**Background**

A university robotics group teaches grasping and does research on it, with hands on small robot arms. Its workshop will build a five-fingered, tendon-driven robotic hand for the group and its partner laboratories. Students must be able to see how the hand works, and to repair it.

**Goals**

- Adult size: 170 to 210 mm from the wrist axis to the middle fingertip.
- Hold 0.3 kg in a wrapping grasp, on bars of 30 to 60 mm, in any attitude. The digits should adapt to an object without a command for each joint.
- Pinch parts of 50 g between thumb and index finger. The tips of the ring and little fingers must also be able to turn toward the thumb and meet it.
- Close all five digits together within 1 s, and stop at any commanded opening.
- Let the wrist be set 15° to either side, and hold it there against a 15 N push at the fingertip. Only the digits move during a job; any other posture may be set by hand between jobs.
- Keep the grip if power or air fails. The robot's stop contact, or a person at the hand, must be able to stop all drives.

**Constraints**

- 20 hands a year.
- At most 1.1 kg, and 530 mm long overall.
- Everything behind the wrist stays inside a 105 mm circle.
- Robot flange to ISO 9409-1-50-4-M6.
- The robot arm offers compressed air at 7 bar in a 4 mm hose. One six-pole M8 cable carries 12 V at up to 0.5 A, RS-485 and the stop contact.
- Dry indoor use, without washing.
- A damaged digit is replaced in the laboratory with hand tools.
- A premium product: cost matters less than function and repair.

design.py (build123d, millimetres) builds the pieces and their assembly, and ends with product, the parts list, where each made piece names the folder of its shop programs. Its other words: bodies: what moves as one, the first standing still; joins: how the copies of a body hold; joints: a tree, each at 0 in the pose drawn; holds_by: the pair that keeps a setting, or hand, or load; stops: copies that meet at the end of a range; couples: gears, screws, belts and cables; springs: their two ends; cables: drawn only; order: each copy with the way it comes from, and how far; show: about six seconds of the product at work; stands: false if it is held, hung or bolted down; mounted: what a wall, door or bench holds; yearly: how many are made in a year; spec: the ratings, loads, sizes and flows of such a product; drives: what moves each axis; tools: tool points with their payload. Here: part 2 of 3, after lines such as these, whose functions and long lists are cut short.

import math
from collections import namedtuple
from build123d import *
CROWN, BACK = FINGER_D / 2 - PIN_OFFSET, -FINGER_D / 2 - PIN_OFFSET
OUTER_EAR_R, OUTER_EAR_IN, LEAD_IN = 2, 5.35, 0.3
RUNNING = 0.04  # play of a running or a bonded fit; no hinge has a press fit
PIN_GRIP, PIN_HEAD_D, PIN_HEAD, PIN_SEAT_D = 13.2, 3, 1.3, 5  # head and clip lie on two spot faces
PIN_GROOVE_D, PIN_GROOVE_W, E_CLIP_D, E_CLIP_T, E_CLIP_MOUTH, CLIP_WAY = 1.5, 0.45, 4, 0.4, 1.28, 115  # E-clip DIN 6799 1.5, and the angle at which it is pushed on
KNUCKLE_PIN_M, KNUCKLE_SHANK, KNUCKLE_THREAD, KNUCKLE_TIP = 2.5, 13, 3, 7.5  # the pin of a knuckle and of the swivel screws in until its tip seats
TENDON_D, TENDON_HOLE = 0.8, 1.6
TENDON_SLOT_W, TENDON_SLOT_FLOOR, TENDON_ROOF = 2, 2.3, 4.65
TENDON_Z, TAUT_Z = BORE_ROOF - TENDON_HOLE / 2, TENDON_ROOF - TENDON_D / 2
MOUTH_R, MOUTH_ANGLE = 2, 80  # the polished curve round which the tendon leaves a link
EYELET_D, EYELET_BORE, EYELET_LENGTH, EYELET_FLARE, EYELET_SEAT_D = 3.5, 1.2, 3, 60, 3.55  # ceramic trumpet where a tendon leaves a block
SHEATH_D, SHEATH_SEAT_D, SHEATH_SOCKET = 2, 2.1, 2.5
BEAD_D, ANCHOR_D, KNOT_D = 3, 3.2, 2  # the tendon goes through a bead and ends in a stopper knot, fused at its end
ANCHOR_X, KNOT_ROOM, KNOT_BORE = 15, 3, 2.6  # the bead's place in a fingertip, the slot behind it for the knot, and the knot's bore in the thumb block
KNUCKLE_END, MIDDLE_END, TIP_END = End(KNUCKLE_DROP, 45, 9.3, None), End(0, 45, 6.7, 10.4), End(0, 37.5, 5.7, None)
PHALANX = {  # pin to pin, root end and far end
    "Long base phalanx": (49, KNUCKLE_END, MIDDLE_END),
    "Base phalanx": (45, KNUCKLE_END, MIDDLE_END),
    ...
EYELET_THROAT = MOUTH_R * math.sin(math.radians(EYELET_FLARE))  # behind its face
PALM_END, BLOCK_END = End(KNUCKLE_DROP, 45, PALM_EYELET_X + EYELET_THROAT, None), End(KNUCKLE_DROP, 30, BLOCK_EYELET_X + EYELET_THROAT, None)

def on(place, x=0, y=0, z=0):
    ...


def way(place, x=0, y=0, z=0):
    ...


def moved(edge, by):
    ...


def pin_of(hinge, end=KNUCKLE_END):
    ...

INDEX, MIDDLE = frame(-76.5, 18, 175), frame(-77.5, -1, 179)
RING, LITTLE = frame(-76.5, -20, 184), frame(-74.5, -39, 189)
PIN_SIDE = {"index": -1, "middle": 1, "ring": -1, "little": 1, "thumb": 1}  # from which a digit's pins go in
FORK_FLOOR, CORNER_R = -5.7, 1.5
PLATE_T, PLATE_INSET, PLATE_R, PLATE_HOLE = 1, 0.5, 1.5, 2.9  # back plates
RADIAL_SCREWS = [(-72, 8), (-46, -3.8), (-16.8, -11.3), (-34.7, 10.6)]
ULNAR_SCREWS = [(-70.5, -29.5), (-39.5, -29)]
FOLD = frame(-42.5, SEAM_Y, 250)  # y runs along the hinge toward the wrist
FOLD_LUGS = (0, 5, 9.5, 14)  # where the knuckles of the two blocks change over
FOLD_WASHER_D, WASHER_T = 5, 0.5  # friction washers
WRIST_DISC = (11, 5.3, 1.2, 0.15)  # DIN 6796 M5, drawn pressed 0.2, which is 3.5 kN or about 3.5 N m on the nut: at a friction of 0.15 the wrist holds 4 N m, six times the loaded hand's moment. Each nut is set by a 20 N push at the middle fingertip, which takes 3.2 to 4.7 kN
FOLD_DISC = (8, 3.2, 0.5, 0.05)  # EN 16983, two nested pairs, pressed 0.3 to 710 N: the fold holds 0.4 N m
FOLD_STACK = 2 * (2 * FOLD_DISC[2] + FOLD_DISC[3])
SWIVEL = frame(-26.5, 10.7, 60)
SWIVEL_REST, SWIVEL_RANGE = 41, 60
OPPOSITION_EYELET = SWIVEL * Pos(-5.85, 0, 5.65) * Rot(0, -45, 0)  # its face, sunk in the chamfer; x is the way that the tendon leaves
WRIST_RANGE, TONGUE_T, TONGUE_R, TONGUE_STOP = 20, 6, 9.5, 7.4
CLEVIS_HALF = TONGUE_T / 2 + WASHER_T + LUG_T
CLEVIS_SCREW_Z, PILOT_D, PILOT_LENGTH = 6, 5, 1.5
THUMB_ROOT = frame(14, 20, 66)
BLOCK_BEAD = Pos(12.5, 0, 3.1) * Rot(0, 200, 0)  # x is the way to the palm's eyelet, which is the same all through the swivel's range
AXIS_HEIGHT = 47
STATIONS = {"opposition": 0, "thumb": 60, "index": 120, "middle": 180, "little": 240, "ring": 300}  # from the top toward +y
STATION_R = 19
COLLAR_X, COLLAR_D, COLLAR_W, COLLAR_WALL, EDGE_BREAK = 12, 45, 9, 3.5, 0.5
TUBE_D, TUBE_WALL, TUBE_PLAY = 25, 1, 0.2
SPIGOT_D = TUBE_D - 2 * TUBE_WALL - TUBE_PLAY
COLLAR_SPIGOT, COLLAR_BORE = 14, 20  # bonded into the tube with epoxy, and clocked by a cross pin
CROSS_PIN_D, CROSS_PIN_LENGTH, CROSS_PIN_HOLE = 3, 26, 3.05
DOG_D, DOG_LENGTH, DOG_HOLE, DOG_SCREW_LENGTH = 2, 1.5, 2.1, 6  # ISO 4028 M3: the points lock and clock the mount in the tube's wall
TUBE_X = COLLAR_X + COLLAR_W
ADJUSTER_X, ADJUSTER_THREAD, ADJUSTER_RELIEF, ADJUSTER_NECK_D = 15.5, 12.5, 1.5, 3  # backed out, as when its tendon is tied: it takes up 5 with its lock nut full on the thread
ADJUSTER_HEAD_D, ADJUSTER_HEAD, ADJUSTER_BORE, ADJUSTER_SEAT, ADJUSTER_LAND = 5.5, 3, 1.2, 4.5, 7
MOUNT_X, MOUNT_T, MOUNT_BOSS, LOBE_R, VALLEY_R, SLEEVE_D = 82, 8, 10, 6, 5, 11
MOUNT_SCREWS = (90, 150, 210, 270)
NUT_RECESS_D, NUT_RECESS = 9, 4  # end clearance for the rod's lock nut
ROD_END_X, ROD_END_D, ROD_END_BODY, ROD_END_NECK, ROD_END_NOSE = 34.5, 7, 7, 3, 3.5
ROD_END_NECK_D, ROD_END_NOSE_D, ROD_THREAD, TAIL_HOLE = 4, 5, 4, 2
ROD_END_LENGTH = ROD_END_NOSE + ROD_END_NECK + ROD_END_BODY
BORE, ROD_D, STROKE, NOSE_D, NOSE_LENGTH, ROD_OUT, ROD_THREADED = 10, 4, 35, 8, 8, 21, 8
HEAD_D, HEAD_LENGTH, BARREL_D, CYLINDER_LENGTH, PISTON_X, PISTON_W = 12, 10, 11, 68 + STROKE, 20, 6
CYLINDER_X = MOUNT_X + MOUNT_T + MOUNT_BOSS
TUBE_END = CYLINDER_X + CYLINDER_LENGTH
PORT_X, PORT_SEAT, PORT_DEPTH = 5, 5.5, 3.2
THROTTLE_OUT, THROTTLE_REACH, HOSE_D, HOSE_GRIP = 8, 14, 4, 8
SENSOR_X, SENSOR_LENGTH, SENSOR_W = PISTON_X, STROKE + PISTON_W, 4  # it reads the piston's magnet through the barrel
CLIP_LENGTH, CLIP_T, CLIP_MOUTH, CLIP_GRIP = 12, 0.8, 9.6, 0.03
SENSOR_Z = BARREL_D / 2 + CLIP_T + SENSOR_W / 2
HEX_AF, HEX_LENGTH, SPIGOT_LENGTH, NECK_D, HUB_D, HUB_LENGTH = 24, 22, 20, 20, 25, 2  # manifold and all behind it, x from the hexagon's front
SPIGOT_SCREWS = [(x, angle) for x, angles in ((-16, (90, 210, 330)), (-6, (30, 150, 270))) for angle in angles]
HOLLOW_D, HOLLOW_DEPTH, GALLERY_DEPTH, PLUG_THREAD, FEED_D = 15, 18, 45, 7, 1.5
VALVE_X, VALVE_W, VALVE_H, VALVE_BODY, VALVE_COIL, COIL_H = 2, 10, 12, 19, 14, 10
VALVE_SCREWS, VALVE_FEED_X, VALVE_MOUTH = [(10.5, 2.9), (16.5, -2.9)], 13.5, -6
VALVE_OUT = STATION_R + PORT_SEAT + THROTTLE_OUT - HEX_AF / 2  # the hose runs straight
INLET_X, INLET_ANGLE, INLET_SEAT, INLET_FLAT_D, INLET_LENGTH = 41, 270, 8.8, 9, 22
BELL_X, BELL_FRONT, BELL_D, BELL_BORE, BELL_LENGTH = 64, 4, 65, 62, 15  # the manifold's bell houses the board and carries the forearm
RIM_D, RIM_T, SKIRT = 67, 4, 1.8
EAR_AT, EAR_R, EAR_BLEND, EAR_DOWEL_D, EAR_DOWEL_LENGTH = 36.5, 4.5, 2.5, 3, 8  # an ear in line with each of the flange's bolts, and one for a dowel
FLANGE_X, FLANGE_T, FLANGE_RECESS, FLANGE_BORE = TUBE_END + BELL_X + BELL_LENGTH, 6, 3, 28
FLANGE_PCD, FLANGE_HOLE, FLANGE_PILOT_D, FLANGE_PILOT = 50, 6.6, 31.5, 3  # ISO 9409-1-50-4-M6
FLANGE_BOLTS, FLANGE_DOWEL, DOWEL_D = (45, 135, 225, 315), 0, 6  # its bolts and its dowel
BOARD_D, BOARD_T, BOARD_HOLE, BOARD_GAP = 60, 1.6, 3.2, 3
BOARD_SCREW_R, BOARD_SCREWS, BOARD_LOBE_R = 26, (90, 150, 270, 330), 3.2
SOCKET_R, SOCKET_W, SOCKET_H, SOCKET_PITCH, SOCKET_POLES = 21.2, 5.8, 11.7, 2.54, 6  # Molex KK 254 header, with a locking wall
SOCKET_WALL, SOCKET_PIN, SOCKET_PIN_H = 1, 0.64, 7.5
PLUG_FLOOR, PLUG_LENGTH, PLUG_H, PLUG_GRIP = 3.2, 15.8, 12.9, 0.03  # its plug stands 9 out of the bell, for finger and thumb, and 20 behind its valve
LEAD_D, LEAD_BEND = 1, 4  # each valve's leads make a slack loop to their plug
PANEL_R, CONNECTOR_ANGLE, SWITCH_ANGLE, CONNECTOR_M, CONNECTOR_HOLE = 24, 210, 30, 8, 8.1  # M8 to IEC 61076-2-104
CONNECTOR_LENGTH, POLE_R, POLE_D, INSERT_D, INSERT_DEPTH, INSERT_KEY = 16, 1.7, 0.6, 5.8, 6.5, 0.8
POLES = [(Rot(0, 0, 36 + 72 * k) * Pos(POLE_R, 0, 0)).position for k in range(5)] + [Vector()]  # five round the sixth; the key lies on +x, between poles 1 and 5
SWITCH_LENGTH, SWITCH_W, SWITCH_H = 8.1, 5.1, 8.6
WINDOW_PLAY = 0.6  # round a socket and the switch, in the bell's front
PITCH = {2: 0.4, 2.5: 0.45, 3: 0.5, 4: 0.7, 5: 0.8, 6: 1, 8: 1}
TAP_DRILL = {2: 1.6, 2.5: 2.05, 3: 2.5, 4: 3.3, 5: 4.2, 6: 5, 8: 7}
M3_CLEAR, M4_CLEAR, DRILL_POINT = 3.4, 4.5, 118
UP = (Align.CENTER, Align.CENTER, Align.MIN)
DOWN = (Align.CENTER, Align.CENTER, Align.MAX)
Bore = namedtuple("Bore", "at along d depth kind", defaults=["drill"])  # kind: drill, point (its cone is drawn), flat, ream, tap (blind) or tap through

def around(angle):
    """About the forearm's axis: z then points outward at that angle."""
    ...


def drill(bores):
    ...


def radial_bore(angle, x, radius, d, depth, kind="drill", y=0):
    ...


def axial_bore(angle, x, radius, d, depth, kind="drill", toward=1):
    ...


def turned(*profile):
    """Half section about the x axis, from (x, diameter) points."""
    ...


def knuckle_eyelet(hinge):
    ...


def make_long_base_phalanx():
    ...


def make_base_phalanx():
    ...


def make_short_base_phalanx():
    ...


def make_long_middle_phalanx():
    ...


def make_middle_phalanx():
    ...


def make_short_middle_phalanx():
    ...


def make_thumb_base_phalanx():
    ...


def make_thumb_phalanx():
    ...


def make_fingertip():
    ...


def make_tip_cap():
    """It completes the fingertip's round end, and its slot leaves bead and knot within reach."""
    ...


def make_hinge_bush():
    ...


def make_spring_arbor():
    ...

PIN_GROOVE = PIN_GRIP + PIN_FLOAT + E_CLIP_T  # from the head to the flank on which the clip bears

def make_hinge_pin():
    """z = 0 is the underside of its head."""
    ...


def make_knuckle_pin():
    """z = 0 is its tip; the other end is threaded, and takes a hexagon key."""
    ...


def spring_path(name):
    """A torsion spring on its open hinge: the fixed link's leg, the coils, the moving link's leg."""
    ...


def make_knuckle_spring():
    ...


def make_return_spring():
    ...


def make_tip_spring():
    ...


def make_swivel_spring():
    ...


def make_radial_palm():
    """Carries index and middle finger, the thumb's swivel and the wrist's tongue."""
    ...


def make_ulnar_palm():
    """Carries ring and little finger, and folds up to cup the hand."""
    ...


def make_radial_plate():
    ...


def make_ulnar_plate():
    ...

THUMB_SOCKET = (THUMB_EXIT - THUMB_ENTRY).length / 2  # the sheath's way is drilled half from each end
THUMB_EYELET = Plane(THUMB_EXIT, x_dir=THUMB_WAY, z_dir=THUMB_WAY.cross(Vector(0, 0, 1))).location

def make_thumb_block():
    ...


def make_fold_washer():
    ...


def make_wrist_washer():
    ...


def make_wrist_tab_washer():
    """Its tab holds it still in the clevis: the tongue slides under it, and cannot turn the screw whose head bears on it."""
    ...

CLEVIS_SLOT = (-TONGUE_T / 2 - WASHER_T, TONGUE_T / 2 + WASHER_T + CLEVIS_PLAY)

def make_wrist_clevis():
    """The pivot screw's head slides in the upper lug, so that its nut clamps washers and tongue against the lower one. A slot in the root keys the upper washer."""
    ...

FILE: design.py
COLLAR_END, CROSS_PIN_X = COLLAR_W + COLLAR_SPIGOT, COLLAR_SPIGOT / 2  # the pin's x is from the tube's end
COLLAR_HOLES = [axial_bore(angle, 0, CLEVIS_SCREW_Z, M3_CLEAR, COLLAR_WALL) for angle in (0, 180)]
COLLAR_THREADS = [axial_bore(angle, 0, STATION_R, 4, COLLAR_W, "tap through") for angle in STATIONS.values()]
COLLAR_CROSS = radial_bore(90, COLLAR_W + CROSS_PIN_X, TUBE_D / 2, CROSS_PIN_HOLE, TUBE_D)


def make_collar():
    """Its hollow spigot goes into the tube, which butts on its back."""
    c = EDGE_BREAK
    with BuildPart() as collar:
        revolve(turned((0, PILOT_D), (0, COLLAR_D - 2 * c), (c, COLLAR_D), (COLLAR_W - c, COLLAR_D), (COLLAR_W, COLLAR_D - 2 * c), (COLLAR_W, SPIGOT_D), (COLLAR_END - c, SPIGOT_D),
                       (COLLAR_END, SPIGOT_D - 2 * c), (COLLAR_END, COLLAR_BORE), (COLLAR_WALL, COLLAR_BORE), (COLLAR_WALL, PILOT_D)), Axis.X)
        drill([*COLLAR_HOLES, *COLLAR_THREADS, COLLAR_CROSS])
    return collar.part


def make_adjuster():
    """Hollow M4 screw: the sheath seats in its tip, and screwing it in takes up the tendon's slack."""
    head = ADJUSTER_THREAD + ADJUSTER_RELIEF
    end = head + ADJUSTER_HEAD
    with BuildPart() as adjuster:
        revolve(turned((0, SHEATH_SEAT_D), (0, 3.2), (0.4, 4), (ADJUSTER_THREAD, 4), (ADJUSTER_THREAD, ADJUSTER_NECK_D), (head, ADJUSTER_NECK_D), (head, ADJUSTER_HEAD_D),
                       (end, ADJUSTER_HEAD_D), (end, TENDON_HOLE), (ADJUSTER_LAND, TENDON_HOLE), (ADJUSTER_LAND, ADJUSTER_BORE), (ADJUSTER_SEAT, ADJUSTER_BORE), (ADJUSTER_SEAT, SHEATH_SEAT_D)), Axis.X)
    return adjuster.part


TUBE_LENGTH, DOG_X = TUBE_END - TUBE_X, MOUNT_X + MOUNT_T / 2
TUBE_BORES = [
    radial_bore(90, CROSS_PIN_X, TUBE_D / 2, CROSS_PIN_HOLE, TUBE_D + 1),
    *[radial_bore(angle, DOG_X - TUBE_X, TUBE_D / 2, DOG_HOLE, 2 * TUBE_WALL) for angle in MOUNT_SCREWS],
    *[radial_bore(angle, TUBE_LENGTH + x, TUBE_D / 2, M3_CLEAR, 2 * TUBE_WALL) for x, angle in SPIGOT_SCREWS],
]


def make_forearm_tube():
    with BuildPart() as tube:
        with BuildSketch(Plane.YZ):
            Circle(TUBE_D / 2)
            Circle(TUBE_D / 2 - TUBE_WALL, mode=Mode.SUBTRACT)
        extrude(amount=TUBE_LENGTH)
        drill(TUBE_BORES)
    return tube.part


MOUNT_END = MOUNT_T + MOUNT_BOSS
MOUNT_THREADS = [axial_bore(angle, MOUNT_END, STATION_R, NOSE_D, NOSE_LENGTH + 2, "tap", -1) for angle in STATIONS.values()]
MOUNT_BORES = [axial_bore(angle, MOUNT_END, STATION_R, TAP_DRILL[NOSE_D], MOUNT_END, toward=-1) for angle in STATIONS.values()]
NUT_RECESSES = [axial_bore(angle, 0, STATION_R, NUT_RECESS_D, NUT_RECESS, "flat") for angle in STATIONS.values()]
VALLEY = STATION_R * math.cos(math.pi / 6) + math.sqrt((LOBE_R + VALLEY_R) ** 2 - (STATION_R / 2) ** 2)  # from the axis to the centre of the curve between two lobes
MOUNT_RADIAL = [radial_bore(angle, MOUNT_T / 2, VALLEY - VALLEY_R + 0.5, 3, VALLEY - VALLEY_R - TUBE_D / 2 + 1.5, "tap through") for angle in MOUNT_SCREWS]


def make_cylinder_mount():
    """Six lobes, each with a sleeve behind it that takes a cylinder's nose."""
    touch = (Vector(STATION_R, 0) * VALLEY_R + Vector(VALLEY, 0).rotate(Axis.Z, 30) * LOBE_R) / (LOBE_R + VALLEY_R)
    with BuildPart() as mount:
        with BuildSketch(Plane.YZ):
            Circle(touch.length)
            with PolarLocations(STATION_R, len(STATIONS), start_angle=90):
                Circle(LOBE_R)
            with PolarLocations(VALLEY, len(STATIONS)):
                Circle(VALLEY_R, mode=Mode.SUBTRACT)
            Circle((TUBE_D + TUBE_PLAY) / 2, mode=Mode.SUBTRACT)
        extrude(amount=MOUNT_T)
        with BuildSketch(Plane.YZ.offset(MOUNT_T)):
            with PolarLocations(STATION_R, len(STATIONS), start_angle=90):
                Circle(SLEEVE_D / 2)
        extrude(amount=MOUNT_BOSS)
        drill(MOUNT_BORES + MOUNT_THREADS + NUT_RECESSES + MOUNT_RADIAL)
    return mount.part


TAIL_X = ROD_END_NOSE + ROD_END_NECK / 2
ROD_END_THREAD = axial_bore(0, ROD_END_LENGTH, 0, ROD_D, ROD_THREAD + 0.5, "tap", -1)
ROD_END_CROSS = radial_bore(0, TAIL_X, ROD_END_NECK_D / 2, TAIL_HOLE, ROD_END_NECK_D)


def make_rod_end():
    """The tendon goes in at its nose, comes out through the neck, and is hitched round the neck and stopped with a knot."""
    body, c = ROD_END_NOSE + ROD_END_NECK, 0.3
    with BuildPart() as end:
        revolve(turned((0, 0), (0, ROD_END_NOSE_D - 2 * c), (c, ROD_END_NOSE_D), (ROD_END_NOSE, ROD_END_NOSE_D), (ROD_END_NOSE, ROD_END_NECK_D), (body, ROD_END_NECK_D),
                       (body, ROD_END_D), (ROD_END_LENGTH - c, ROD_END_D), (ROD_END_LENGTH, ROD_END_D - 2 * c), (ROD_END_LENGTH, 0)), Axis.X)
        drill([axial_bore(0, 0, 0, ADJUSTER_BORE, TAIL_X), ROD_END_THREAD, ROD_END_CROSS])
    return end.part


PLUG_X = HOLLOW_DEPTH - SPIGOT_LENGTH
GALLERY = [axial_bore(0, -SPIGOT_LENGTH, 0, HOLLOW_D, HOLLOW_DEPTH, "flat"), axial_bore(0, PLUG_X, 0, TAP_DRILL[6], GALLERY_DEPTH), axial_bore(0, PLUG_X, 0, 6, PLUG_THREAD, "tap through")]
VALVE_BORES = [
    *[radial_bore(angle, VALVE_X + VALVE_FEED_X, HEX_AF / 2, FEED_D, HEX_AF / 2 - 1.5) for angle in STATIONS.values()],
    *[radial_bore(angle, VALVE_X + x, HEX_AF / 2, 2, 4.8, "tap", y) for angle in STATIONS.values() for x, y in VALVE_SCREWS],
]
SPIGOT_THREADS = [radial_bore(angle, x, SPIGOT_D / 2, 3, (SPIGOT_D - HOLLOW_D) / 2 + 1, "tap through") for x, angle in SPIGOT_SCREWS]
INLET_BORES = [radial_bore(INLET_ANGLE, INLET_X, NECK_D / 2, INLET_FLAT_D, NECK_D / 2 - INLET_SEAT, "flat"), radial_bore(INLET_ANGLE, INLET_X, INLET_SEAT, 5, 5.7, "tap")]
BELL_FLOOR, RIM_END = BELL_X + BELL_FRONT, BELL_X + BELL_LENGTH
BOARD_X, MANIFOLD_END = BELL_FLOOR + BOARD_GAP, RIM_END + SKIRT
BOARD_THREADS = [axial_bore(angle, BOARD_X, BOARD_SCREW_R, 3, BOARD_X - BELL_X, "tap through", -1) for angle in BOARD_SCREWS]
CONNECTOR_BORE = axial_bore(CONNECTOR_ANGLE, BELL_FLOOR, PANEL_R, CONNECTOR_HOLE, BELL_FRONT, toward=-1)
RIM_HOLES = [axial_bore(angle, RIM_END, EAR_AT, M4_CLEAR, RIM_T, toward=-1) for angle in FLANGE_BOLTS]
RIM_DOWEL = axial_bore(FLANGE_DOWEL, RIM_END, EAR_AT, CROSS_PIN_HOLE, RIM_T, "ream", -1)


def polar(angle, radius):
    """A place in a sketch square to the forearm, with x pointing outward."""
    return Rot(0, 0, 90 - angle) * Pos(radius, 0, 0)


def eared_rim():
    with BuildSketch() as rim:
        Circle(RIM_D / 2)
        with Locations(*[polar(angle, EAR_AT - EAR_R) for angle in (*FLANGE_BOLTS, FLANGE_DOWEL)]):
            SlotOverall(4 * EAR_R, 2 * EAR_R)
        fillet([v for v in rim.vertices() if abs(math.hypot(v.X, v.Y) - RIM_D / 2) < 1e-6 and min(abs(v.X), abs(v.Y)) > 1e-6], EAR_BLEND)
    return rim.sketch


def board_room():
    """Between the bell's front and the board, which lies on four lobes."""
    with BuildSketch() as room:
        Circle(BELL_BORE / 2)
        with Locations(*[polar(angle, BOARD_SCREW_R + 2 * BOARD_LOBE_R) for angle in BOARD_SCREWS]):
            SlotOverall(6 * BOARD_LOBE_R, 2 * BOARD_LOBE_R, mode=Mode.SUBTRACT)
        fillet([v for v in room.vertices() if abs(math.hypot(v.X, v.Y) - BELL_BORE / 2) < 1e-6 and abs(v.Y) > 1e-6], BOARD_LOBE_R)
    return room.sketch


def bell_windows():
    with BuildSketch() as holes:
        with Locations(*[polar(angle, SOCKET_R) for angle in STATIONS.values()]):
            RectangleRounded(PLUG_LENGTH + 2 * WINDOW_PLAY, SOCKET_W + 2 * WINDOW_PLAY, CORNER_R)
        with Locations(polar(SWITCH_ANGLE, PANEL_R)):
            RectangleRounded(SWITCH_LENGTH + 2 * WINDOW_PLAY, SWITCH_W + 2 * WINDOW_PLAY, CORNER_R)
    return holes.sketch


def make_manifold():
    """The forearm's rear half in one piece: a spigot for the tube, a gallery that feeds a valve on each flat, and a bell that is screwed to the flange."""
    c, skirt = EDGE_BREAK, BELL_D - RUNNING
    with BuildPart() as manifold:
        with BuildSketch(Plane.YZ):
            RegularPolygon(HEX_AF / 2, 6, major_radius=False)
        extrude(amount=HEX_LENGTH)
        revolve(turned((-SPIGOT_LENGTH, 0), (-SPIGOT_LENGTH, SPIGOT_D - 2 * c), (c - SPIGOT_LENGTH, SPIGOT_D), (1, SPIGOT_D), (1, NECK_D), (BELL_X - HUB_LENGTH, NECK_D), (BELL_X - HUB_LENGTH, HUB_D),
                       (BELL_X, HUB_D), (BELL_X, BELL_D - 2 * c), (BELL_X + c, BELL_D), (RIM_END, BELL_D), (RIM_END, skirt), (MANIFOLD_END - c, skirt), (MANIFOLD_END, skirt - 2 * c), (MANIFOLD_END, 0)), Axis.X)
        extrude(Plane.YZ.offset(RIM_END) * eared_rim(), amount=RIM_T, dir=(-1, 0, 0))
        drill([axial_bore(0, BOARD_X, 0, BELL_BORE, BELL_LENGTH, "flat")])
        extrude(Plane.YZ.offset(BELL_FLOOR) * board_room(), amount=BOARD_GAP, dir=(1, 0, 0), mode=Mode.SUBTRACT)
        extrude(Plane.YZ.offset(BELL_X) * bell_windows(), amount=BELL_FRONT, dir=(1, 0, 0), mode=Mode.SUBTRACT)
        drill([*GALLERY, *VALVE_BORES, *SPIGOT_THREADS, *INLET_BORES, *BOARD_THREADS, CONNECTOR_BORE, *RIM_HOLES, RIM_DOWEL])
    return manifold.part


FLANGE_END = FLANGE_T + FLANGE_PILOT
FLANGE_HOLES = [axial_bore(angle, FLANGE_RECESS, FLANGE_PCD / 2, FLANGE_HOLE, FLANGE_T - FLANGE_RECESS) for angle in FLANGE_BOLTS]
FLANGE_PIN = axial_bore(FLANGE_DOWEL, FLANGE_RECESS, FLANGE_PCD / 2, DOWEL_D, FLANGE_T - FLANGE_RECESS, "ream")
FLANGE_THREADS = [axial_bore(angle, 0, EAR_AT, 4, FLANGE_T, "tap through") for angle in FLANGE_BOLTS]
FLANGE_DOWEL_SEAT = axial_bore(FLANGE_DOWEL, 0, EAR_AT, EAR_DOWEL_D, FLANGE_T, "ream")


def make_rear_flange():
    """It is bolted to the robot first, with its four M6 in the open. The bell's skirt then goes into its recess."""
    c, pilot = EDGE_BREAK, FLANGE_PILOT_D - RUNNING
    with BuildPart() as flange:
        extrude(Plane.YZ * eared_rim(), amount=FLANGE_T, dir=(1, 0, 0))
        revolve(turned((FLANGE_T, 0), (FLANGE_T, pilot), (FLANGE_END - c, pilot), (FLANGE_END, pilot - 2 * c), (FLANGE_END, 0)), Axis.X)
        revolve(turned((0, 0), (0, BELL_D + 2 * LEAD_IN), (LEAD_IN, BELL_D), (FLANGE_RECESS, BELL_D), (FLANGE_RECESS, FLANGE_BORE), (FLANGE_END, FLANGE_BORE), (FLANGE_END, 0)), Axis.X, mode=Mode.SUBTRACT)
        drill([*FLANGE_HOLES, FLANGE_PIN, *FLANGE_THREADS, FLANGE_DOWEL_SEAT])
    return flange.part


def on_board(angle, radius, z=BOARD_T):
    """A place on the board's face, with x pointing outward."""
    return Rot(0, 0, angle) * Pos(radius, 0, z)


def make_valve_board():
    with BuildPart() as board:
        with BuildSketch():
            Circle(BOARD_D / 2)
            with Locations(*[on_board(angle, BOARD_SCREW_R, 0) for angle in BOARD_SCREWS]):
                Circle(BOARD_HOLE / 2, mode=Mode.SUBTRACT)
        extrude(amount=BOARD_T)
    return board.part


# ---------------------------------------------------------------- bought parts
def screw(d, length, head_d=0, head_h=0, key=0, head="cap"):
    """Cap, button or (with no head) set screw, with its hexagon socket."""
    tip, top = 0.12 * d, head_h
    crown = {
        "cap": [(d / 2, 0), (head_d / 2, 0), (head_d / 2, 0.9 * head_h), (head_d / 2 - 0.1 * head_h, head_h)] if head_d else [(d / 2, 0)],
        "button": [(d / 2, 0), (head_d / 2, 0), (head_d / 2, 0.15 * head_h), (0.44 * head_d, 0.5 * head_h), (0.34 * head_d, 0.82 * head_h), (0.22 * head_d, head_h)],
    }[head]
    with BuildPart() as part:
        with BuildSketch(Plane.XZ):
            Polygon((0, -length), (d / 2 - tip, -length), (d / 2, tip - length), *crown, (0, top), align=None)
        revolve(axis=Axis.Z)
        with BuildSketch(Plane.XY.offset(top)):
            RegularPolygon(key / 2, 6, major_radius=False)
        extrude(amount=-0.55 * (head_h or d * 0.7), mode=Mode.SUBTRACT)
    return part.part


def make_pivot_screw():
    return screw(5, 20, 8.5, 5, 4)


def make_fold_screw():
    """Medium threadlocker holds it against the fold's drag, and a key still undoes it: the palm parts to reach the middle and ring fingers' pins."""
    return screw(3, 25, 5.5, 3, 2.5)


def make_clevis_screw():
    return screw(3, 8, 5.5, 3, 2.5)


def make_valve_screw():
    return screw(2, 16, 3.8, 2, 1.5)


def make_tube_screw():
    return screw(3, 6, 5.7, 1.65, 2, "button")


def make_board_screw():
    return screw(3, 8, 5.7, 1.65, 2, "button")


def make_plate_screw():
    return screw(2.5, 5, 4.7, 1.4, 1.5, "button")


def make_flange_screw():
    return screw(4, 10, 7, 4, 3)


def make_dog_screw():
    with BuildPart() as dog:
        add(screw(3, DOG_SCREW_LENGTH - DOG_LENGTH, key=1.5))
        with Locations((0, 0, -DOG_SCREW_LENGTH)):
            Cylinder(DOG_D / 2, DOG_LENGTH, align=UP)
    return dog.part


def make_pin_clip():
    """Its mouth opens toward +x."""
    with BuildPart() as clip:
        with BuildSketch():
            Circle(E_CLIP_D / 2)
            Circle(PIN_GROOVE_D / 2, mode=Mode.SUBTRACT)
            Rectangle(E_CLIP_D, E_CLIP_MOUTH, align=(Align.MIN, Align.CENTER), mode=Mode.SUBTRACT)
        extrude(amount=E_CLIP_T)
    return clip.part


def dowel(d, length):
    with BuildPart() as pin:
        Cylinder(d / 2, length, align=UP)
        chamfer(pin.edges().filter_by(GeomType.CIRCLE), LEAD_IN)
    return pin.part


def make_cross_pin():
    return dowel(CROSS_PIN_D, CROSS_PIN_LENGTH)


def make_flange_dowel():
    return dowel(EAR_DOWEL_D, EAR_DOWEL_LENGTH)


def disc_spring(outside, bore, thickness, cone):
    """Its outer rim stands on z = 0."""
    with BuildPart() as disc:
        with BuildSketch(Plane.XZ):
            Polygon((bore / 2, cone), (outside / 2, 0), (outside / 2, thickness), (bore / 2, cone + thickness), align=None)
        revolve(axis=Axis.Z)
    return disc.part


def make_wrist_disc_spring():
    return disc_spring(*WRIST_DISC)


def make_fold_disc_spring():
    return disc_spring(*FOLD_DISC)


def make_gallery_plug():
    return screw(6, 5, 9, 3.5, 3)


def nut(d, flats, height, ring_d=0, ring_h=0):
    with BuildPart() as part:
        with BuildSketch():
            RegularPolygon(flats / 2, 6, major_radius=False)
        extrude(amount=height)
        if ring_d:
            Cylinder(ring_d / 2, height + ring_h, align=UP)
        Hole(d / 2)
    return part.part


def make_pivot_nut():
    return nut(5, 8, 4.7, 7.2, 1.5)


def make_lock_nut():
    return nut(4, 7, 2)


def make_connector_nut():
    return nut(CONNECTOR_M, 10, 2)


def make_tendon_stop():
    with BuildPart() as bead:
        Sphere(BEAD_D / 2)
        Cylinder(TENDON_D / 2 + 0.1, 2 * BEAD_D, rotation=(0, 90, 0), mode=Mode.SUBTRACT)
    return bead.part


def make_eyelet():
    """Its trumpet opens toward +x, at x = 0."""
    bore, rim = EYELET_BORE / 2, EYELET_BORE / 2 + MOUTH_R * (1 - math.cos(math.radians(EYELET_FLARE)))
    with BuildPart() as eyelet:
        with BuildSketch():
            with BuildLine():
                outside = Polyline((0, rim), (0, EYELET_D / 2), (-EYELET_LENGTH, EYELET_D / 2), (-EYELET_LENGTH, bore), (-EYELET_THROAT, bore))
                TangentArc(outside @ 1, outside @ 0, tangent=(1, 0))
            make_face()
        revolve(axis=Axis.X)
    return eyelet.part


ROD_TIP = -ROD_OUT - STROKE
PORT = radial_bore(0, PORT_X, PORT_SEAT, 5, PORT_DEPTH)

def make_air_cylinder():
    cap, guide, chamber = CYLINDER_LENGTH - 8, ROD_D + 0.06, PISTON_X + PISTON_W + STROKE
    with BuildPart() as cylinder:
        revolve(turned((-NOSE_LENGTH, guide), (-NOSE_LENGTH, NOSE_D - 1), (0.5 - NOSE_LENGTH, NOSE_D), (0, NOSE_D), (0, HEAD_D), (HEAD_LENGTH, HEAD_D), (HEAD_LENGTH + 0.5, BARREL_D),
                       (cap - 0.5, BARREL_D), (cap, HEAD_D), (CYLINDER_LENGTH - 0.5, HEAD_D), (CYLINDER_LENGTH, HEAD_D - 1), (CYLINDER_LENGTH, 1), (chamber, 1), (chamber, BORE), (PISTON_X, BORE),
                       (PISTON_X, ROD_D + 1.5), (PORT_X - 1, ROD_D + 1.5), (PORT_X - 1, guide)), Axis.X)
        with Locations((PORT_X, 0, PORT_SEAT)):
            Box(HEAD_LENGTH + 1, HEAD_D, 2, align=UP, mode=Mode.SUBTRACT)
        drill([PORT])
    return cylinder.part


def make_piston_rod():
    with BuildPart() as rod:
        revolve(turned((ROD_TIP, 0), (ROD_TIP, ROD_D - 1), (ROD_TIP + 0.5, ROD_D), (PISTON_X, ROD_D), (PISTON_X, BORE - 0.06), (PISTON_X + PISTON_W, BORE - 0.06), (PISTON_X + PISTON_W, 0)), Axis.X)
    return rod.part


def make_stroke_sensor():
    with BuildPart() as sensor:
        Box(SENSOR_LENGTH, SENSOR_W, SENSOR_W)
    return sensor.part


def make_sensor_clip():
    """Its jaws spring over the barrel, and its loop holds the sensor."""
    with BuildPart() as clip:
        with BuildSketch(Plane.YZ):
            Circle(BARREL_D / 2 + CLIP_T)
            with Locations((0, SENSOR_Z)):
                Rectangle(SENSOR_W + 2 * CLIP_T, SENSOR_W + 2 * CLIP_T)
                Rectangle(SENSOR_W - CLIP_GRIP, SENSOR_W - CLIP_GRIP, mode=Mode.SUBTRACT)
            Circle(BARREL_D / 2 - CLIP_GRIP, mode=Mode.SUBTRACT)
            Rectangle(CLIP_MOUTH, BARREL_D, align=(Align.CENTER, Align.MAX), mode=Mode.SUBTRACT)
        extrude(amount=CLIP_LENGTH / 2, both=True)
    return clip.part


def make_throttle():
    """Banjo elbow with a needle; z = 0 is its seat on the cylinder."""
    with BuildPart() as throttle:
        Cylinder(2.5, 2.7, align=DOWN)
        for d, z0, z1 in ((7, 0, 3.5), (9, 3.5, 12.5), (3, 12.5, 19), (5.5, 19, 22)):
            with Locations((0, 0, z0)):
                Cylinder(d / 2, z1 - z0, align=UP)
        with BuildSketch(Plane.XY.offset(12.5)):
            RegularPolygon(4, 6, major_radius=False)
        extrude(amount=3)
        with BuildSketch(Plane.YZ):
            with Locations((0, THROTTLE_OUT)):
                Circle(4)
        extrude(amount=THROTTLE_REACH)
        drill([Bore((THROTTLE_REACH, 0, THROTTLE_OUT), (-1, 0, 0), HOSE_D + 0.1, HOSE_GRIP), Bore((THROTTLE_REACH, 0, THROTTLE_OUT), (-1, 0, 0), 2, THROTTLE_REACH), Bore((0, 0, -3), (0, 0, 1), 2.4, 12.5)])
    return throttle.part


def make_valve():
    """Body with a push-in elbow on top, and behind it the coils of its two poppets, one to fill and one to vent; z = 0 is its gasket."""
    with BuildPart() as valve:
        Box(VALVE_BODY, VALVE_W, VALVE_H, align=(Align.MIN, Align.CENTER, Align.MIN))
        with BuildSketch(Plane.YZ.offset(VALVE_BODY)):
            with Locations((0, COIL_H / 2 + 1), (0, 1.5 * COIL_H + 1)):
                RectangleRounded(VALVE_W - 0.4, COIL_H, 1.5)
        extrude(amount=VALVE_COIL)
        with Locations((4, 0, VALVE_H)):
            Cylinder(3.5, VALVE_OUT - VALVE_H, align=UP)
        with BuildSketch(Plane.YZ.offset(VALVE_MOUTH)):
            with Locations((0, VALVE_OUT)):
                Circle(4)
        extrude(amount=8 - VALVE_MOUTH)
        drill([Bore((VALVE_MOUTH, 0, VALVE_OUT), (1, 0, 0), HOSE_D + 0.1, HOSE_GRIP), Bore((VALVE_FEED_X, 0, 0), (0, 0, 1), FEED_D, 3),
               *[Bore((x, y, 0), (0, 0, 1), 2.2, VALVE_H) for x, y in VALVE_SCREWS]])
    return valve.part


def make_air_inlet():
    """Its check valve keeps the gallery full if the hose is lost."""
    with BuildPart() as inlet:
        Cylinder(2.5, 3.4, align=DOWN)
        Cylinder(3.8, INLET_LENGTH, align=UP)
        with BuildSketch(Plane.XY.offset(1.5)):
            RegularPolygon(4, 6, major_radius=False)
        extrude(amount=12)
        drill([Bore((0, 0, INLET_LENGTH), (0, 0, -1), HOSE_D + 0.1, 12), Bore((0, 0, INLET_LENGTH), (0, 0, -1), 2.5, INLET_LENGTH + 4)])
    return inlet.part


SOCKET_WALL_LENGTH = (SOCKET_POLES - 1) * SOCKET_PITCH


def make_valve_socket():
    with BuildPart() as socket:
        Box(SOCKET_POLES * SOCKET_PITCH, SOCKET_W, PLUG_FLOOR, align=UP)
        with Locations((0, (SOCKET_W - SOCKET_WALL) / 2, 0)):
            Box(SOCKET_WALL_LENGTH, SOCKET_WALL, SOCKET_H, align=UP)
        with GridLocations(SOCKET_PITCH, 0, SOCKET_POLES, 1):
            Box(SOCKET_PIN, SOCKET_PIN, PLUG_FLOOR + SOCKET_PIN_H, align=UP)
    return socket.part


def make_valve_plug():
    """Its two ribs go either side of the socket's wall, so that it fits one way only."""
    with BuildPart() as plug:
        Box(PLUG_LENGTH, SOCKET_W, PLUG_H, align=UP)
        with Locations((0, SOCKET_W / 2, 0)):
            Box(SOCKET_WALL_LENGTH + 0.4, 2 * SOCKET_WALL, PLUG_H, align=UP, mode=Mode.SUBTRACT)
        with GridLocations(SOCKET_PITCH, 0, SOCKET_POLES, 1):
            Box(SOCKET_PIN - 2 * PLUG_GRIP, SOCKET_PIN - 2 * PLUG_GRIP, SOCKET_PIN_H + 0.5, align=UP, mode=Mode.SUBTRACT)
    return plug.part


def make_connector():
    """It stands on the board at z = 0. Its nut draws its shoulder against the bell, which so takes the cable's pull."""
    with BuildPart() as connector:
        Cylinder(5, BOARD_GAP, align=UP)
        Cylinder(CONNECTOR_M / 2, CONNECTOR_LENGTH, align=UP)
        with BuildSketch(Plane.XY.offset(CONNECTOR_LENGTH)):
            Circle(INSERT_D / 2)
            with Locations(*POLES):
                Circle(POLE_D / 2, mode=Mode.SUBTRACT)
            with Locations((INSERT_D / 2, 0)):
                Rectangle(2 * INSERT_KEY, INSERT_KEY, mode=Mode.SUBTRACT)
        extrude(amount=-INSERT_DEPTH, mode=Mode.SUBTRACT)
    return connector.part


def make_stop_switch():
    with BuildPart() as switch:
        Box(SWITCH_LENGTH, SWITCH_W, SWITCH_H, align=UP)
        Cylinder(2.4, SWITCH_H + 5.6, align=UP)
        with Locations(Pos(0, 0, SWITCH_H + 3) * Rot(0, 12, 0)):
            Cone(1, 1.3, 12, align=UP)
    return switch.part


# ---------------------------------------------------------------- where everything stands
WRIST = Pos(0, 0, AXIS_HEIGHT)
BLOCK = WRIST * SWIVEL * Rot(0, -SWIVEL_REST, 0)
BOARD = WRIST * Pos(TUBE_END + BOARD_X + BOARD_T, 0, 0) * Rot(0, -90, 0)
PIN_WAY, TO_HAND, TO_ELBOW = Rot(90, 0, 0), Rot(0, -90, 0), Rot(0, 90, 0)  # turn a part's z along a pin, or along the forearm
DIGITS = {  # root hinge, what carries it, and the two phalanges
    "index": (WRIST * INDEX, "Radial palm-1", "Base phalanx-1", "Middle phalanx-1"),
    "middle": (WRIST * MIDDLE, "Radial palm-1", "Long base phalanx-1", "Long middle phalanx-1"),
    "ring": (WRIST * RING, "Ulnar palm-1", "Base phalanx-2", "Middle phalanx-2"),
    "little": (WRIST * LITTLE, "Ulnar palm-1", "Short base phalanx-1", "Short middle phalanx-1"),
    "thumb": (BLOCK * THUMB_ROOT, "Thumb block-1", "Thumb base phalanx-1", "Thumb phalanx-1"),
}
BODY_OF = {"Radial palm-1": "palm", "Ulnar palm-1": "outer palm", "Thumb block-1": "thumb block"}
Hinge = namedtuple("Hinge", "name digit place pin parent child ends curl number")
HINGES = []
for digit, (place, parent, *links) in DIGITS.items():
    links.append(f"Fingertip-{len(HINGES) // 3 + 1}")
    before = BLOCK_END if digit == "thumb" else PALM_END
    for joint, body, link in zip(("knuckle", "middle joint", "end joint"), ("base", "middle link", "tip"), links):
        length, root, far = PHALANX.get(link.rpartition("-")[0], (0, TIP_END, None))
        BODY_OF[link] = f"{digit} {body}"
        HINGES.append(Hinge(f"{digit} {joint}", digit, place, pin_of(place, root), parent, link, (before, root), before.bevel + root.bevel, len(HINGES) + 1))
        place, parent, before = moved(place, length), link, far
TIPS, KNUCKLES = HINGES[2::3], [h for h in HINGES[::3] if h.digit != "thumb"]
CLIPPED = [h for h in HINGES if h not in KNUCKLES]
SPRUNG = {"Knuckle spring": HINGES[::3], "Return spring": [h for h in HINGES[1::3] if h.digit != "thumb"], "Tip spring": [*TIPS, *(h for h in HINGES[1::3] if h.digit == "thumb")]}
SPRING_OF = {h.name: f"{piece}-{k + 1}" for piece, hinges in SPRUNG.items() for k, h in enumerate(hinges)}
PIN_OF = {h.name: f"{piece}-{k + 1}" for piece, hinges in (("Knuckle pin", KNUCKLES), ("Hinge pin", CLIPPED)) for k, h in enumerate(hinges)}
CLIP_OF = {h.name: f"Pin clip-{k + 1}" for k, h in enumerate(CLIPPED)}
EYELETS = {**{h.digit: knuckle_eyelet(h.place) for h in KNUCKLES}, "thumb": BLOCK * THUMB_EYELET, "opposition": WRIST * OPPOSITION_EYELET}
FOLD_END = WRIST * FOLD * Pos(0, FOLD_LUGS[-1] + WASHER_T, 0) * Rot(-90, 0, 0)  # z runs out along the fold's screw
WRIST_STACK = WRIST * Pos(0, 0, -CLEVIS_HALF) * Rot(180, 0, 0)
OVER = Rot(180, 0, 0)


def from_side(pin, side):
    """z points along a pin, toward the side that it goes in from."""
    return pin * around(90 * side)


def pin_head(hinge):
    return from_side(hinge.pin, PIN_SIDE[hinge.digit]) * Pos(0, 0, PIN_GRIP / 2)


def pin_clip(hinge):
    """It is pushed on along x, from the palm side and a little from the tip."""
    return pin_head(hinge) * Pos(0, 0, -PIN_GROOVE) * Rot(0, 0, PIN_SIDE[hinge.digit] * CLIP_WAY)


def places(piece):
    return [hinge.place for hinge in HINGES if hinge.child.rpartition("-")[0] == piece]


def forearm(x, radius=0, angles=STATIONS.values()):
    return [WRIST * around(angle) * Pos(x, 0, radius) for angle in angles]


def copies(part, spots):
    return [spot * part for spot in spots]


if __name__ == "__main__":
    fold_pair = FOLD_STACK / 2
    assembly = Compound(children=[
        WRIST * Pos(TUBE_X, 0, 0) * make_forearm_tube(),  # Forearm tube-1
        WRIST * make_radial_palm(),  # Radial palm-1
        WRIST * make_ulnar_palm(),  # Ulnar palm-1
        BLOCK * make_thumb_block(),  # Thumb block-1
        *copies(make_long_base_phalanx(), places("Long base phalanx")),  # Long base phalanx
        *copies(make_base_phalanx(), places("Base phalanx")),  # Base phalanx
        *copies(make_short_base_phalanx(), places("Short base phalanx")),  # Short base phalanx
        *copies(make_long_middle_phalanx(), places("Long middle phalanx")),  # Long middle phalanx
        *copies(make_middle_phalanx(), places("Middle phalanx")),  # Middle phalanx
        *copies(make_short_middle_phalanx(), places("Short middle phalanx")),  # Short middle phalanx
        *copies(make_thumb_base_phalanx(), places("Thumb base phalanx")),  # Thumb base phalanx
        *copies(make_thumb_phalanx(), places("Thumb phalanx")),  # Thumb phalanx
        *copies(make_fingertip(), places("Fingertip")),  # Fingertip
        *copies(make_tip_cap(), places("Fingertip")),  # Tip cap
        *copies(make_hinge_bush(), [*(h.pin * Rot(0, 0, 90) for h in HINGES), BLOCK * Rot(0, 0, -90)]),  # Hinge bush
        *copies(make_spring_arbor(), [pin * Rot(0, 0, 90) for pin in [*(h.pin for h in HINGES), BLOCK]]),  # Spring arbor
        *copies(make_hinge_pin(), [pin_head(h) for h in CLIPPED]),  # Hinge pin
        *copies(make_pin_clip(), [pin_clip(h) for h in CLIPPED]),  # Pin clip
        *copies(make_knuckle_pin(), [pin * Pos(0, 0, -KNUCKLE_TIP) for pin in [*(from_side(h.pin, PIN_SIDE[h.digit]) for h in KNUCKLES), from_side(WRIST * SWIVEL, 1)]]),  # Knuckle pin
        *copies(make_knuckle_spring(), [h.pin for h in SPRUNG["Knuckle spring"]]),  # Knuckle spring
        *copies(make_return_spring(), [h.pin for h in SPRUNG["Return spring"]]),  # Return spring
        *copies(make_tip_spring(), [h.pin for h in SPRUNG["Tip spring"]]),  # Tip spring
        WRIST * SWIVEL * make_swivel_spring(),  # Swivel spring-1
        *copies(make_tendon_stop(), [*(h.place * Pos(ANCHOR_X, 0, TENDON_Z) for h in TIPS), BLOCK * BLOCK_BEAD]),  # Tendon stop
        *copies(make_eyelet(), EYELETS.values()),  # Eyelet
        WRIST * Pos(0, 0, BACK - PLATE_T) * make_radial_plate(),  # Radial plate-1
        WRIST * Pos(0, 0, BACK - PLATE_T) * make_ulnar_plate(),  # Ulnar plate-1
        *copies(make_plate_screw(), [WRIST * Pos(x, y, BACK - PLATE_T) * OVER for x, y in RADIAL_SCREWS + ULNAR_SCREWS]),  # Plate screw
        *copies(make_fold_washer(), [WRIST * FOLD * Pos(0, y + WASHER_T, 0) * PIN_WAY for y in (FOLD_LUGS[0], FOLD_LUGS[-1])]),  # Fold washer
        *copies(make_fold_disc_spring(), [FOLD_END * Pos(0, 0, fold_pair) * turn * Pos(0, 0, z) for turn, z in ((OVER, FOLD_DISC[2]), (OVER, 0), (Pos(), 0), (Pos(), FOLD_DISC[2]))]),  # Fold disc spring
        FOLD_END * Pos(0, 0, FOLD_STACK) * make_fold_screw(),  # Fold screw-1
        WRIST * make_wrist_clevis(),  # Wrist clevis-1
        WRIST * Pos(0, 0, CLEVIS_SLOT[0]) * make_wrist_washer(),  # Wrist washer-1
        WRIST * Pos(0, 0, TONGUE_T / 2) * make_wrist_tab_washer(),  # Wrist tab washer-1
        WRIST * Pos(0, 0, TONGUE_T / 2 + WASHER_T) * make_pivot_screw(),  # Pivot screw-1
        WRIST_STACK * make_wrist_disc_spring(),  # Wrist disc spring-1
        WRIST_STACK * Pos(0, 0, WRIST_DISC[2] + WRIST_DISC[3]) * make_pivot_nut(),  # Pivot nut-1
        WRIST * Pos(COLLAR_X, 0, 0) * make_collar(),  # Collar-1
        *copies(make_clevis_screw(), [spot * TO_ELBOW for spot in forearm(COLLAR_X + COLLAR_WALL, CLEVIS_SCREW_Z, (0, 180))]),  # Clevis screw
        *copies(make_cross_pin(), forearm(TUBE_X + CROSS_PIN_X, -CROSS_PIN_LENGTH / 2, [90])),  # Cross pin
        *copies(make_dog_screw(), forearm(DOG_X, TUBE_D / 2 + DOG_SCREW_LENGTH - DOG_LENGTH, MOUNT_SCREWS)),  # Dog screw
        *copies(make_adjuster(), forearm(ADJUSTER_X, STATION_R)),  # Adjuster
        *copies(make_lock_nut(), [spot * TO_ELBOW * Rot(0, 0, 30) for x in (COLLAR_X + COLLAR_W, ROD_END_X + ROD_END_LENGTH) for spot in forearm(x, STATION_R)]),  # Lock nut
        WRIST * Pos(MOUNT_X, 0, 0) * make_cylinder_mount(),  # Cylinder mount-1
        *copies(make_tube_screw(), [spot for x, angle in SPIGOT_SCREWS for spot in forearm(TUBE_END + x, TUBE_D / 2, [angle])]),  # Tube screw
        *copies(make_air_cylinder(), forearm(CYLINDER_X, STATION_R)),  # Air cylinder
        *copies(make_piston_rod(), forearm(CYLINDER_X, STATION_R)),  # Piston rod
        *copies(make_stroke_sensor(), forearm(CYLINDER_X + SENSOR_X + SENSOR_LENGTH / 2, STATION_R + SENSOR_Z)),  # Stroke sensor
        *copies(make_sensor_clip(), forearm(CYLINDER_X + SENSOR_X + SENSOR_LENGTH / 2, STATION_R)),  # Sensor clip
        *copies(make_rod_end(), forearm(ROD_END_X, STATION_R)),  # Rod end
        *copies(make_throttle(), forearm(CYLINDER_X + PORT_X, STATION_R + PORT_SEAT)),  # Throttle
        WRIST * Pos(TUBE_END, 0, 0) * make_manifold(),  # Manifold-1
        WRIST * Pos(TUBE_END + PLUG_X, 0, 0) * TO_HAND * make_gallery_plug(),  # Gallery plug-1
        *copies(make_air_inlet(), forearm(TUBE_END + INLET_X, INLET_SEAT, [INLET_ANGLE])),  # Air inlet
        *copies(make_valve(), forearm(TUBE_END + VALVE_X, HEX_AF / 2)),  # Valve
        *copies(make_valve_screw(), [spot * Pos(x, y, VALVE_H) for spot in forearm(TUBE_END + VALVE_X, HEX_AF / 2) for x, y in VALVE_SCREWS]),  # Valve screw
        WRIST * Pos(FLANGE_X, 0, 0) * make_rear_flange(),  # Rear flange-1
        *copies(make_flange_dowel(), [spot * TO_ELBOW for spot in forearm(FLANGE_X - EAR_DOWEL_LENGTH / 2 + 1, EAR_AT, [FLANGE_DOWEL])]),  # Flange dowel
        *copies(make_flange_screw(), [spot * TO_HAND for spot in forearm(FLANGE_X - RIM_T, EAR_AT, FLANGE_BOLTS)]),  # Flange screw
        BOARD * make_valve_board(),  # Valve board-1
        *copies(make_board_screw(), [BOARD * on_board(angle, BOARD_SCREW_R, 0) * OVER for angle in BOARD_SCREWS]),  # Board screw
        *copies(make_valve_socket(), [BOARD * on_board(angle, SOCKET_R) for angle in STATIONS.values()]),  # Valve socket
        *copies(make_valve_plug(), [BOARD * on_board(angle, SOCKET_R) * Pos(0, 0, PLUG_FLOOR) for angle in STATIONS.values()]),  # Valve plug
        BOARD * on_board(CONNECTOR_ANGLE, PANEL_R) * make_connector(),  # Connector-1
        BOARD * on_board(CONNECTOR_ANGLE, PANEL_R) * Pos(0, 0, BOARD_GAP + BELL_FRONT) * make_connector_nut(),  # Connector nut-1
        BOARD * on_board(SWITCH_ANGLE, PANEL_R) * make_stop_switch(),  # Stop switch-1
    ])


# ---------------------------------------------------------------- tendons, sheaths, hoses and leads
def xyz(vector):
    return [round(v, 3) for v in vector]


def spot(body, place, x=0, y=0, z=0, heading=None):
    """A cable's point on a body, with the way that it runs there if that is fixed."""
    return body, on(place, x, y, z), way(place, *heading) if heading else None


def cable(d, finish, points):
    through = []
    for k, (body, point, heading) in enumerate(points):
        before, after = points[max(k - 1, 0)][1], points[min(k + 1, len(points) - 1)][1]
        heading = heading or sum(((b - a).normalized() for a, b in ((before, point), (point, after)) if (b - a).length), Vector())
        through.append([body, xyz(point), xyz(heading.normalized())])
    return {"d": d, "finish": finish, "through": through}


AHEAD, ASTERN = (1, 0, 0), (-1, 0, 0)
STATION = dict(zip(STATIONS, forearm(0, STATION_R)))
# Past the wrist, and then inside the palm. Each sheath bows enough for the whole range of wrist, fold and swivel, with bends of R6 or more:
# the little finger's is 92 from collar to socket, and needs 88 with the wrist turned away and the palm cupped.
SHEATH_WAYS = {
    "thumb": ("thumb block", [(7.2, 16.9, 7.9), (1.6, 19.4, -2.1), (-1.9, 19.5, -3.9), (-5.9, 19.1, -3.3), (-13.2, 16.8, 4)], []),
    "index": ("palm", [(-1.5, 14.2, -15.2)], [(-9, 8.3, -13.2), (-15, 1.8, -7), (-22.5, -1.7, -6.2), (-31.5, 1.3, -6.4), (-42, 7.6, -3), (-53, 14.2, 2.4)]),
    "middle": ("palm", [(-2.9, -1, -19.4)], [(-9, -2.3, -16.6), (-16.5, -3.6, -7.9), (-23, -4.1, -6.3), (-33, -1.4, -6.4), (-43.7, 1, -2.5), (-52, 0.6, 0.6)]),
    "opposition": ("palm", [(0.4, -6, 18.4), (-8.5, -15.7, 11)], [(-14.9, -18.1, 1.6), (-20.1, -16.3, -3.5), (-25.2, -12, -6.1), (-29.7, -6.7, -5.5), (-32, -2.1, -2.6)]),
    "ring": ("outer palm", [(3.8, -16.3, 6.2), (-3.8, -16.8, -6.6), (-12.4, -19.5, -13), (-23.7, -22.6, -9.7)], [(-31.2, -23.4, -6.9), (-39.5, -23, -4.6), (-51, -20.5, 0.5)]),
    "little": ("outer palm", [(3.3, -18.6, -12.3), (-3.5, -22.8, -21.4), (-11.9, -27.9, -25), (-19.5, -31.6, -20.8), (-26.5, -33.8, -11.9)], [(-34.9, -34.5, -6.8), (-44, -34.7, -4.7), (-51.2, -35.3, -0.3)]),
}
TAILS = {  # each tendon's spare length, bowed back and tied to its throttle
    "thumb": [(51, 35.5, 13), (59, 41, 13), (70, 43.5, 13), (83.5, 38, 13), (93, 30, 13), (100.3, 26.5, 15.5)],
    "ring": [(47, -27, 12.5), (56, -33, 12), (68.5, -38.7, 11), (79, -39.3, 10), (93, -35.5, 10), (102, -29.3, 12.2)],
}


def sheath(digit):
    body, loose, inside = SHEATH_WAYS[digit]
    points = [spot("forearm", STATION[digit], x, heading=ASTERN) for x in (ADJUSTER_X + ADJUSTER_SEAT, COLLAR_X - 0.5)]
    points += [spot("forearm", WRIST, *point) for point in loose] + [spot(body, WRIST, *point) for point in inside]
    mouth = 2 * THUMB_SOCKET + 2 if digit == "thumb" else EYELET_LENGTH + SHEATH_SOCKET + 0.5
    return points + [spot(body, EYELETS[digit], -x, heading=AHEAD) for x in (mouth, EYELET_LENGTH)]


def tendon(digit):
    """From the rod end, through its sheath and eyelet and over each pin, through its bead."""
    body = SHEATH_WAYS[digit][0]
    points = [spot(f"{digit} rod", STATION[digit], x, heading=ASTERN) for x in (ROD_END_X + ROD_END_NOSE / 2, ROD_END_X)]
    points += [spot("forearm", STATION[digit], ADJUSTER_X + ADJUSTER_THREAD + ADJUSTER_RELIEF + ADJUSTER_HEAD, heading=ASTERN), *sheath(digit)]
    points.append(spot(body, EYELETS[digit], -EYELET_THROAT, heading=AHEAD))
    if digit == "opposition":
        return points + [spot("thumb block", BLOCK * BLOCK_BEAD, x, heading=ASTERN) for x in (BEAD_D, -BEAD_D / 2)]
    for hinge in (h for h in HINGES if h.digit == digit):
        before, after = (end.mouth - MOUTH_R / 2 for end in hinge.ends)
        if hinge.parent != DIGITS[digit][1]:
            points.append(spot(BODY_OF[hinge.parent], hinge.place, -before, 0, TAUT_Z, AHEAD))
        points.append(spot(BODY_OF[hinge.child], hinge.place, after, 0, TAUT_Z, AHEAD))
    return points + [spot(BODY_OF[hinge.child], hinge.place, ANCHOR_X + side * BEAD_D / 2, 0, TENDON_Z, AHEAD) for side in (-1, 1)]


def knot(digit):
    body, end, heading = tendon(digit)[-1]
    return [(body, end + heading * x, heading) for x in (0, KNOT_D)]


def tail(digit):
    rod, place = f"{digit} rod", STATION[digit]
    out, bend = ROD_END_X + TAIL_X + 0.5, 3.5 * TENDON_D
    points = [spot(rod, place, x, heading=AHEAD) for x in (ROD_END_X + ROD_END_NOSE / 2, out - bend)] + [spot(rod, place, out, 0, bend, (0, 0, 1))]
    if digit in TAILS:
        return points + [spot("forearm", WRIST, *point) for point in TAILS[digit]]
    return points + [spot(rod, place, out + bend, 0, 2 * bend, AHEAD), spot(rod, place, ROD_END_X + ROD_END_LENGTH - 1, 0, 2 * bend, AHEAD)]


def hose(digit):
    throttle, valve = (STATION[digit] * Pos(x, 0, PORT_SEAT + THROTTLE_OUT) for x in (CYLINDER_X + PORT_X, TUBE_END + VALVE_X))
    return [spot("forearm", place, x, heading=AHEAD) for place, x in ((throttle, THROTTLE_REACH - HOSE_GRIP), (valve, VALVE_MOUTH + HOSE_GRIP))]


COIL_END, PLUG_TOP = TUBE_END + VALVE_X + VALVE_BODY + VALVE_COIL, TUBE_END + BOARD_X - PLUG_FLOOR - PLUG_H


def pole_radius(pole):
    """The outer poles, 1 to 3, take the valve's leads, and 4 to 6 the sensor's."""
    return SOCKET_R + ((SOCKET_POLES + 1) / 2 - pole) * SOCKET_PITCH


def valve_lead(digit, pole):
    """Out of the top of the coils, over in a loop and down to its pole."""
    top, loop, level = HEX_AF / 2 + 2 * COIL_H + 1, LEAD_BEND + (3 - pole) * 1.5 * LEAD_D, pole_radius(pole)
    rise, outward, inward = top + LEAD_BEND / 2, (0, 0, 1), (0, 0, -1)
    points = [(-loop, top, outward), (-loop, rise, outward), (0, rise + loop, AHEAD), (loop, rise, inward), (loop, level + LEAD_BEND, inward), (loop + LEAD_BEND, level, AHEAD), (PLUG_TOP - COIL_END, level, AHEAD)]
    return [spot("forearm", WRIST * around(STATIONS[digit]), COIL_END + x, 0, z, heading) for x, z, heading in points]


def sensor_lead(digit):
    """Over the cylinder's cap, along the side of its valve, and in a slack bow under the valve's leads."""
    axis, start, height, aside = WRIST * around(STATIONS[digit]), CYLINDER_X + SENSOR_X + SENSOR_LENGTH, STATION_R + SENSOR_Z, VALVE_W / 2 + 2.2
    points = [spot("forearm", axis, x, y, z, AHEAD) for x, y, z in ((start, 0, height), (TUBE_END - 6, aside, height), (COIL_END - 2, aside, height))]
    return points + [spot("forearm", axis, x, 0, pole_radius(5), AHEAD) for x in (PLUG_TOP - 3, PLUG_TOP)]


# ---------------------------------------------------------------- drives
AIR_BAR, ROD_SPRING, SEAL_LOSS = 7, 7, 0.1  # supply pressure; newtons of the cylinder's own spring; share that its seals take
THRUST = AIR_BAR / 10 * math.pi / 4 * (BORE**2 - ROD_D**2)
PULL, PEAK_PULL = round(THRUST * (1 - SEAL_LOSS) - ROD_SPRING), round(THRUST - ROD_SPRING)
ROD_SPEED, OPPOSITION_SPEED, PAYLOAD = 40, 15, 0.3  # mm/s, set at the throttles; kg in a wrapping grasp
# That pull is the rod's. Cord in a PTFE liner has a friction of 0.05, so 84% of it reaches the middle finger and 80% the swivel: 29 and 28 N.
# On its side a finger's middle joint starts to close at 3.4 N of pull, its knuckle at 5.2 N and its end joint at 9.6 N; all are shut at 13 N. The thumb's knuckle leads.
# The payload is carried by wrapping. For a pinch the thumb's valves shut it in at 65 to 50 degrees of knuckle, for 0 to 20 of swivel, and the index closes on its tip:
# they press with 1 N before a joint gives way, which holds up to 0.1 kg between the tips at a friction of 0.5.
# Palm down this can fall to 0.3 N, so there the controller offers only thumb settings found by test to press with at least 0.5 N.
# The fold brings the ring and little fingers' tips to the thumb's. It also leans the ring finger across the middle finger's way: the fold's setting is entered
# with each job, as the wrist's is, and above 3 degrees the controller curls one of these two or the other, never both.


def span(fixed, moving, angle):
    """From an (x, z) beside a pin to one that has turned about it."""
    return (on(Rot(0, -angle, 0), moving[0], 0, moving[1]) - Vector(fixed[0], 0, fixed[1])).length


def taken_up(hinge):
    """Tendon that a hinge gives up at full curl, where it lies round the curves of its two mouths."""
    before, after = ((side * end.mouth, TENDON_ROOF + end.drop + MOUTH_R) for side, end in zip((-1, 1), hinge.ends))
    return span(before, after, 0) - span(before, after, hinge.curl) - (MOUTH_R + TENDON_D / 2) * math.radians(hinge.curl)


TRAVEL = {digit: round(sum(taken_up(h) for h in HINGES if h.digit == digit), 1) for digit in DIGITS}
THROAT, BEAD = ((point.X, point.Z) for point in (on(SWIVEL.inverse() * OPPOSITION_EYELET, -EYELET_THROAT), BLOCK_BEAD.position))
TRAVEL["opposition"] = round(span(THROAT, BEAD, SWIVEL_REST) - span(THROAT, BEAD, SWIVEL_REST + SWIVEL_RANGE), 1)
NUMBER = {digit: k + 1 for k, digit in enumerate(STATIONS)}


def named(piece, numbers):
    return [f"{piece}-{n}" for n in (range(1, numbers + 1) if isinstance(numbers, int) else numbers)]


def put(names, side=None, travel=30):
    step = {"put": [names] if isinstance(names, str) else names}
    return {**step, "from": xyz(side), "travel": travel} if side else step


def hinge_joint(name, parent, child, place, span):
    return {"name": name, "type": "hinge", "on": parent, "moves": child, "at": xyz(place.position), "axis": xyz(way(place, y=-1)), "range": span}


def spring_ends(copy, place, parent, child):
    path = spring_path(copy.rpartition("-")[0])
    return {"copy": copy, "from": [parent, xyz(on(place, *path @ 0))], "to": [child, xyz(on(place, *path @ 1))]}


def thread(male, d, start, end):
    return {"male": male, "d": d, "pitch": PITCH[d], "from": xyz(start), "to": xyz(end)}


def made(name, material="aluminium 6061-T6", finish="aluminium", **more):
    return {name: {"folder": name.lower().replace(" ", "_"), "material": material, "finish": finish, **more}}


def bought(name, what, **more):
    return {name: {"bought": what, **more}}

def link_steps(link, pin, spring, number, side=1):
    """The spring on its arbor goes between a link's ears, and the bush slides through all three."""
    coil = {"group": f"coil {number}", "steps": [put(spring), put(f"Spring arbor-{number}", way(pin, y=-side), 15)]}
    return [coil, put(link), put(f"@coil {number}", way(pin, x=-1), 15), put(f"Hinge bush-{number}", way(pin, y=side), 15)]


def digit_steps(digit):
    """Each link is made up aside. A blade holds its spring's free leg wound back until that has entered its seat; then the link goes home and is pinned, and the pin is clipped."""
    steps = []
    for h in (h for h in HINGES if h.digit == digit):
        steps += [{"group": h.name, "steps": link_steps(h.child, h.pin, SPRING_OF[h.name], h.number) + [put(f"Tip cap-{h.number // 3}", way(h.place, x=1), 15)] * (h in TIPS)},
                  put(f"@{h.name}", way(h.place, x=1), 20), put(PIN_OF[h.name], way(h.place, y=PIN_SIDE[digit]), 20)]
        if h in CLIPPED:
            steps.append(put(CLIP_OF[h.name], way(pin_clip(h), x=-1), 15))
    return steps


def eyelet_steps(*digits):
    return [put(EYELET_OF[digit], way(EYELETS[digit], x=1), 15) for digit in digits]
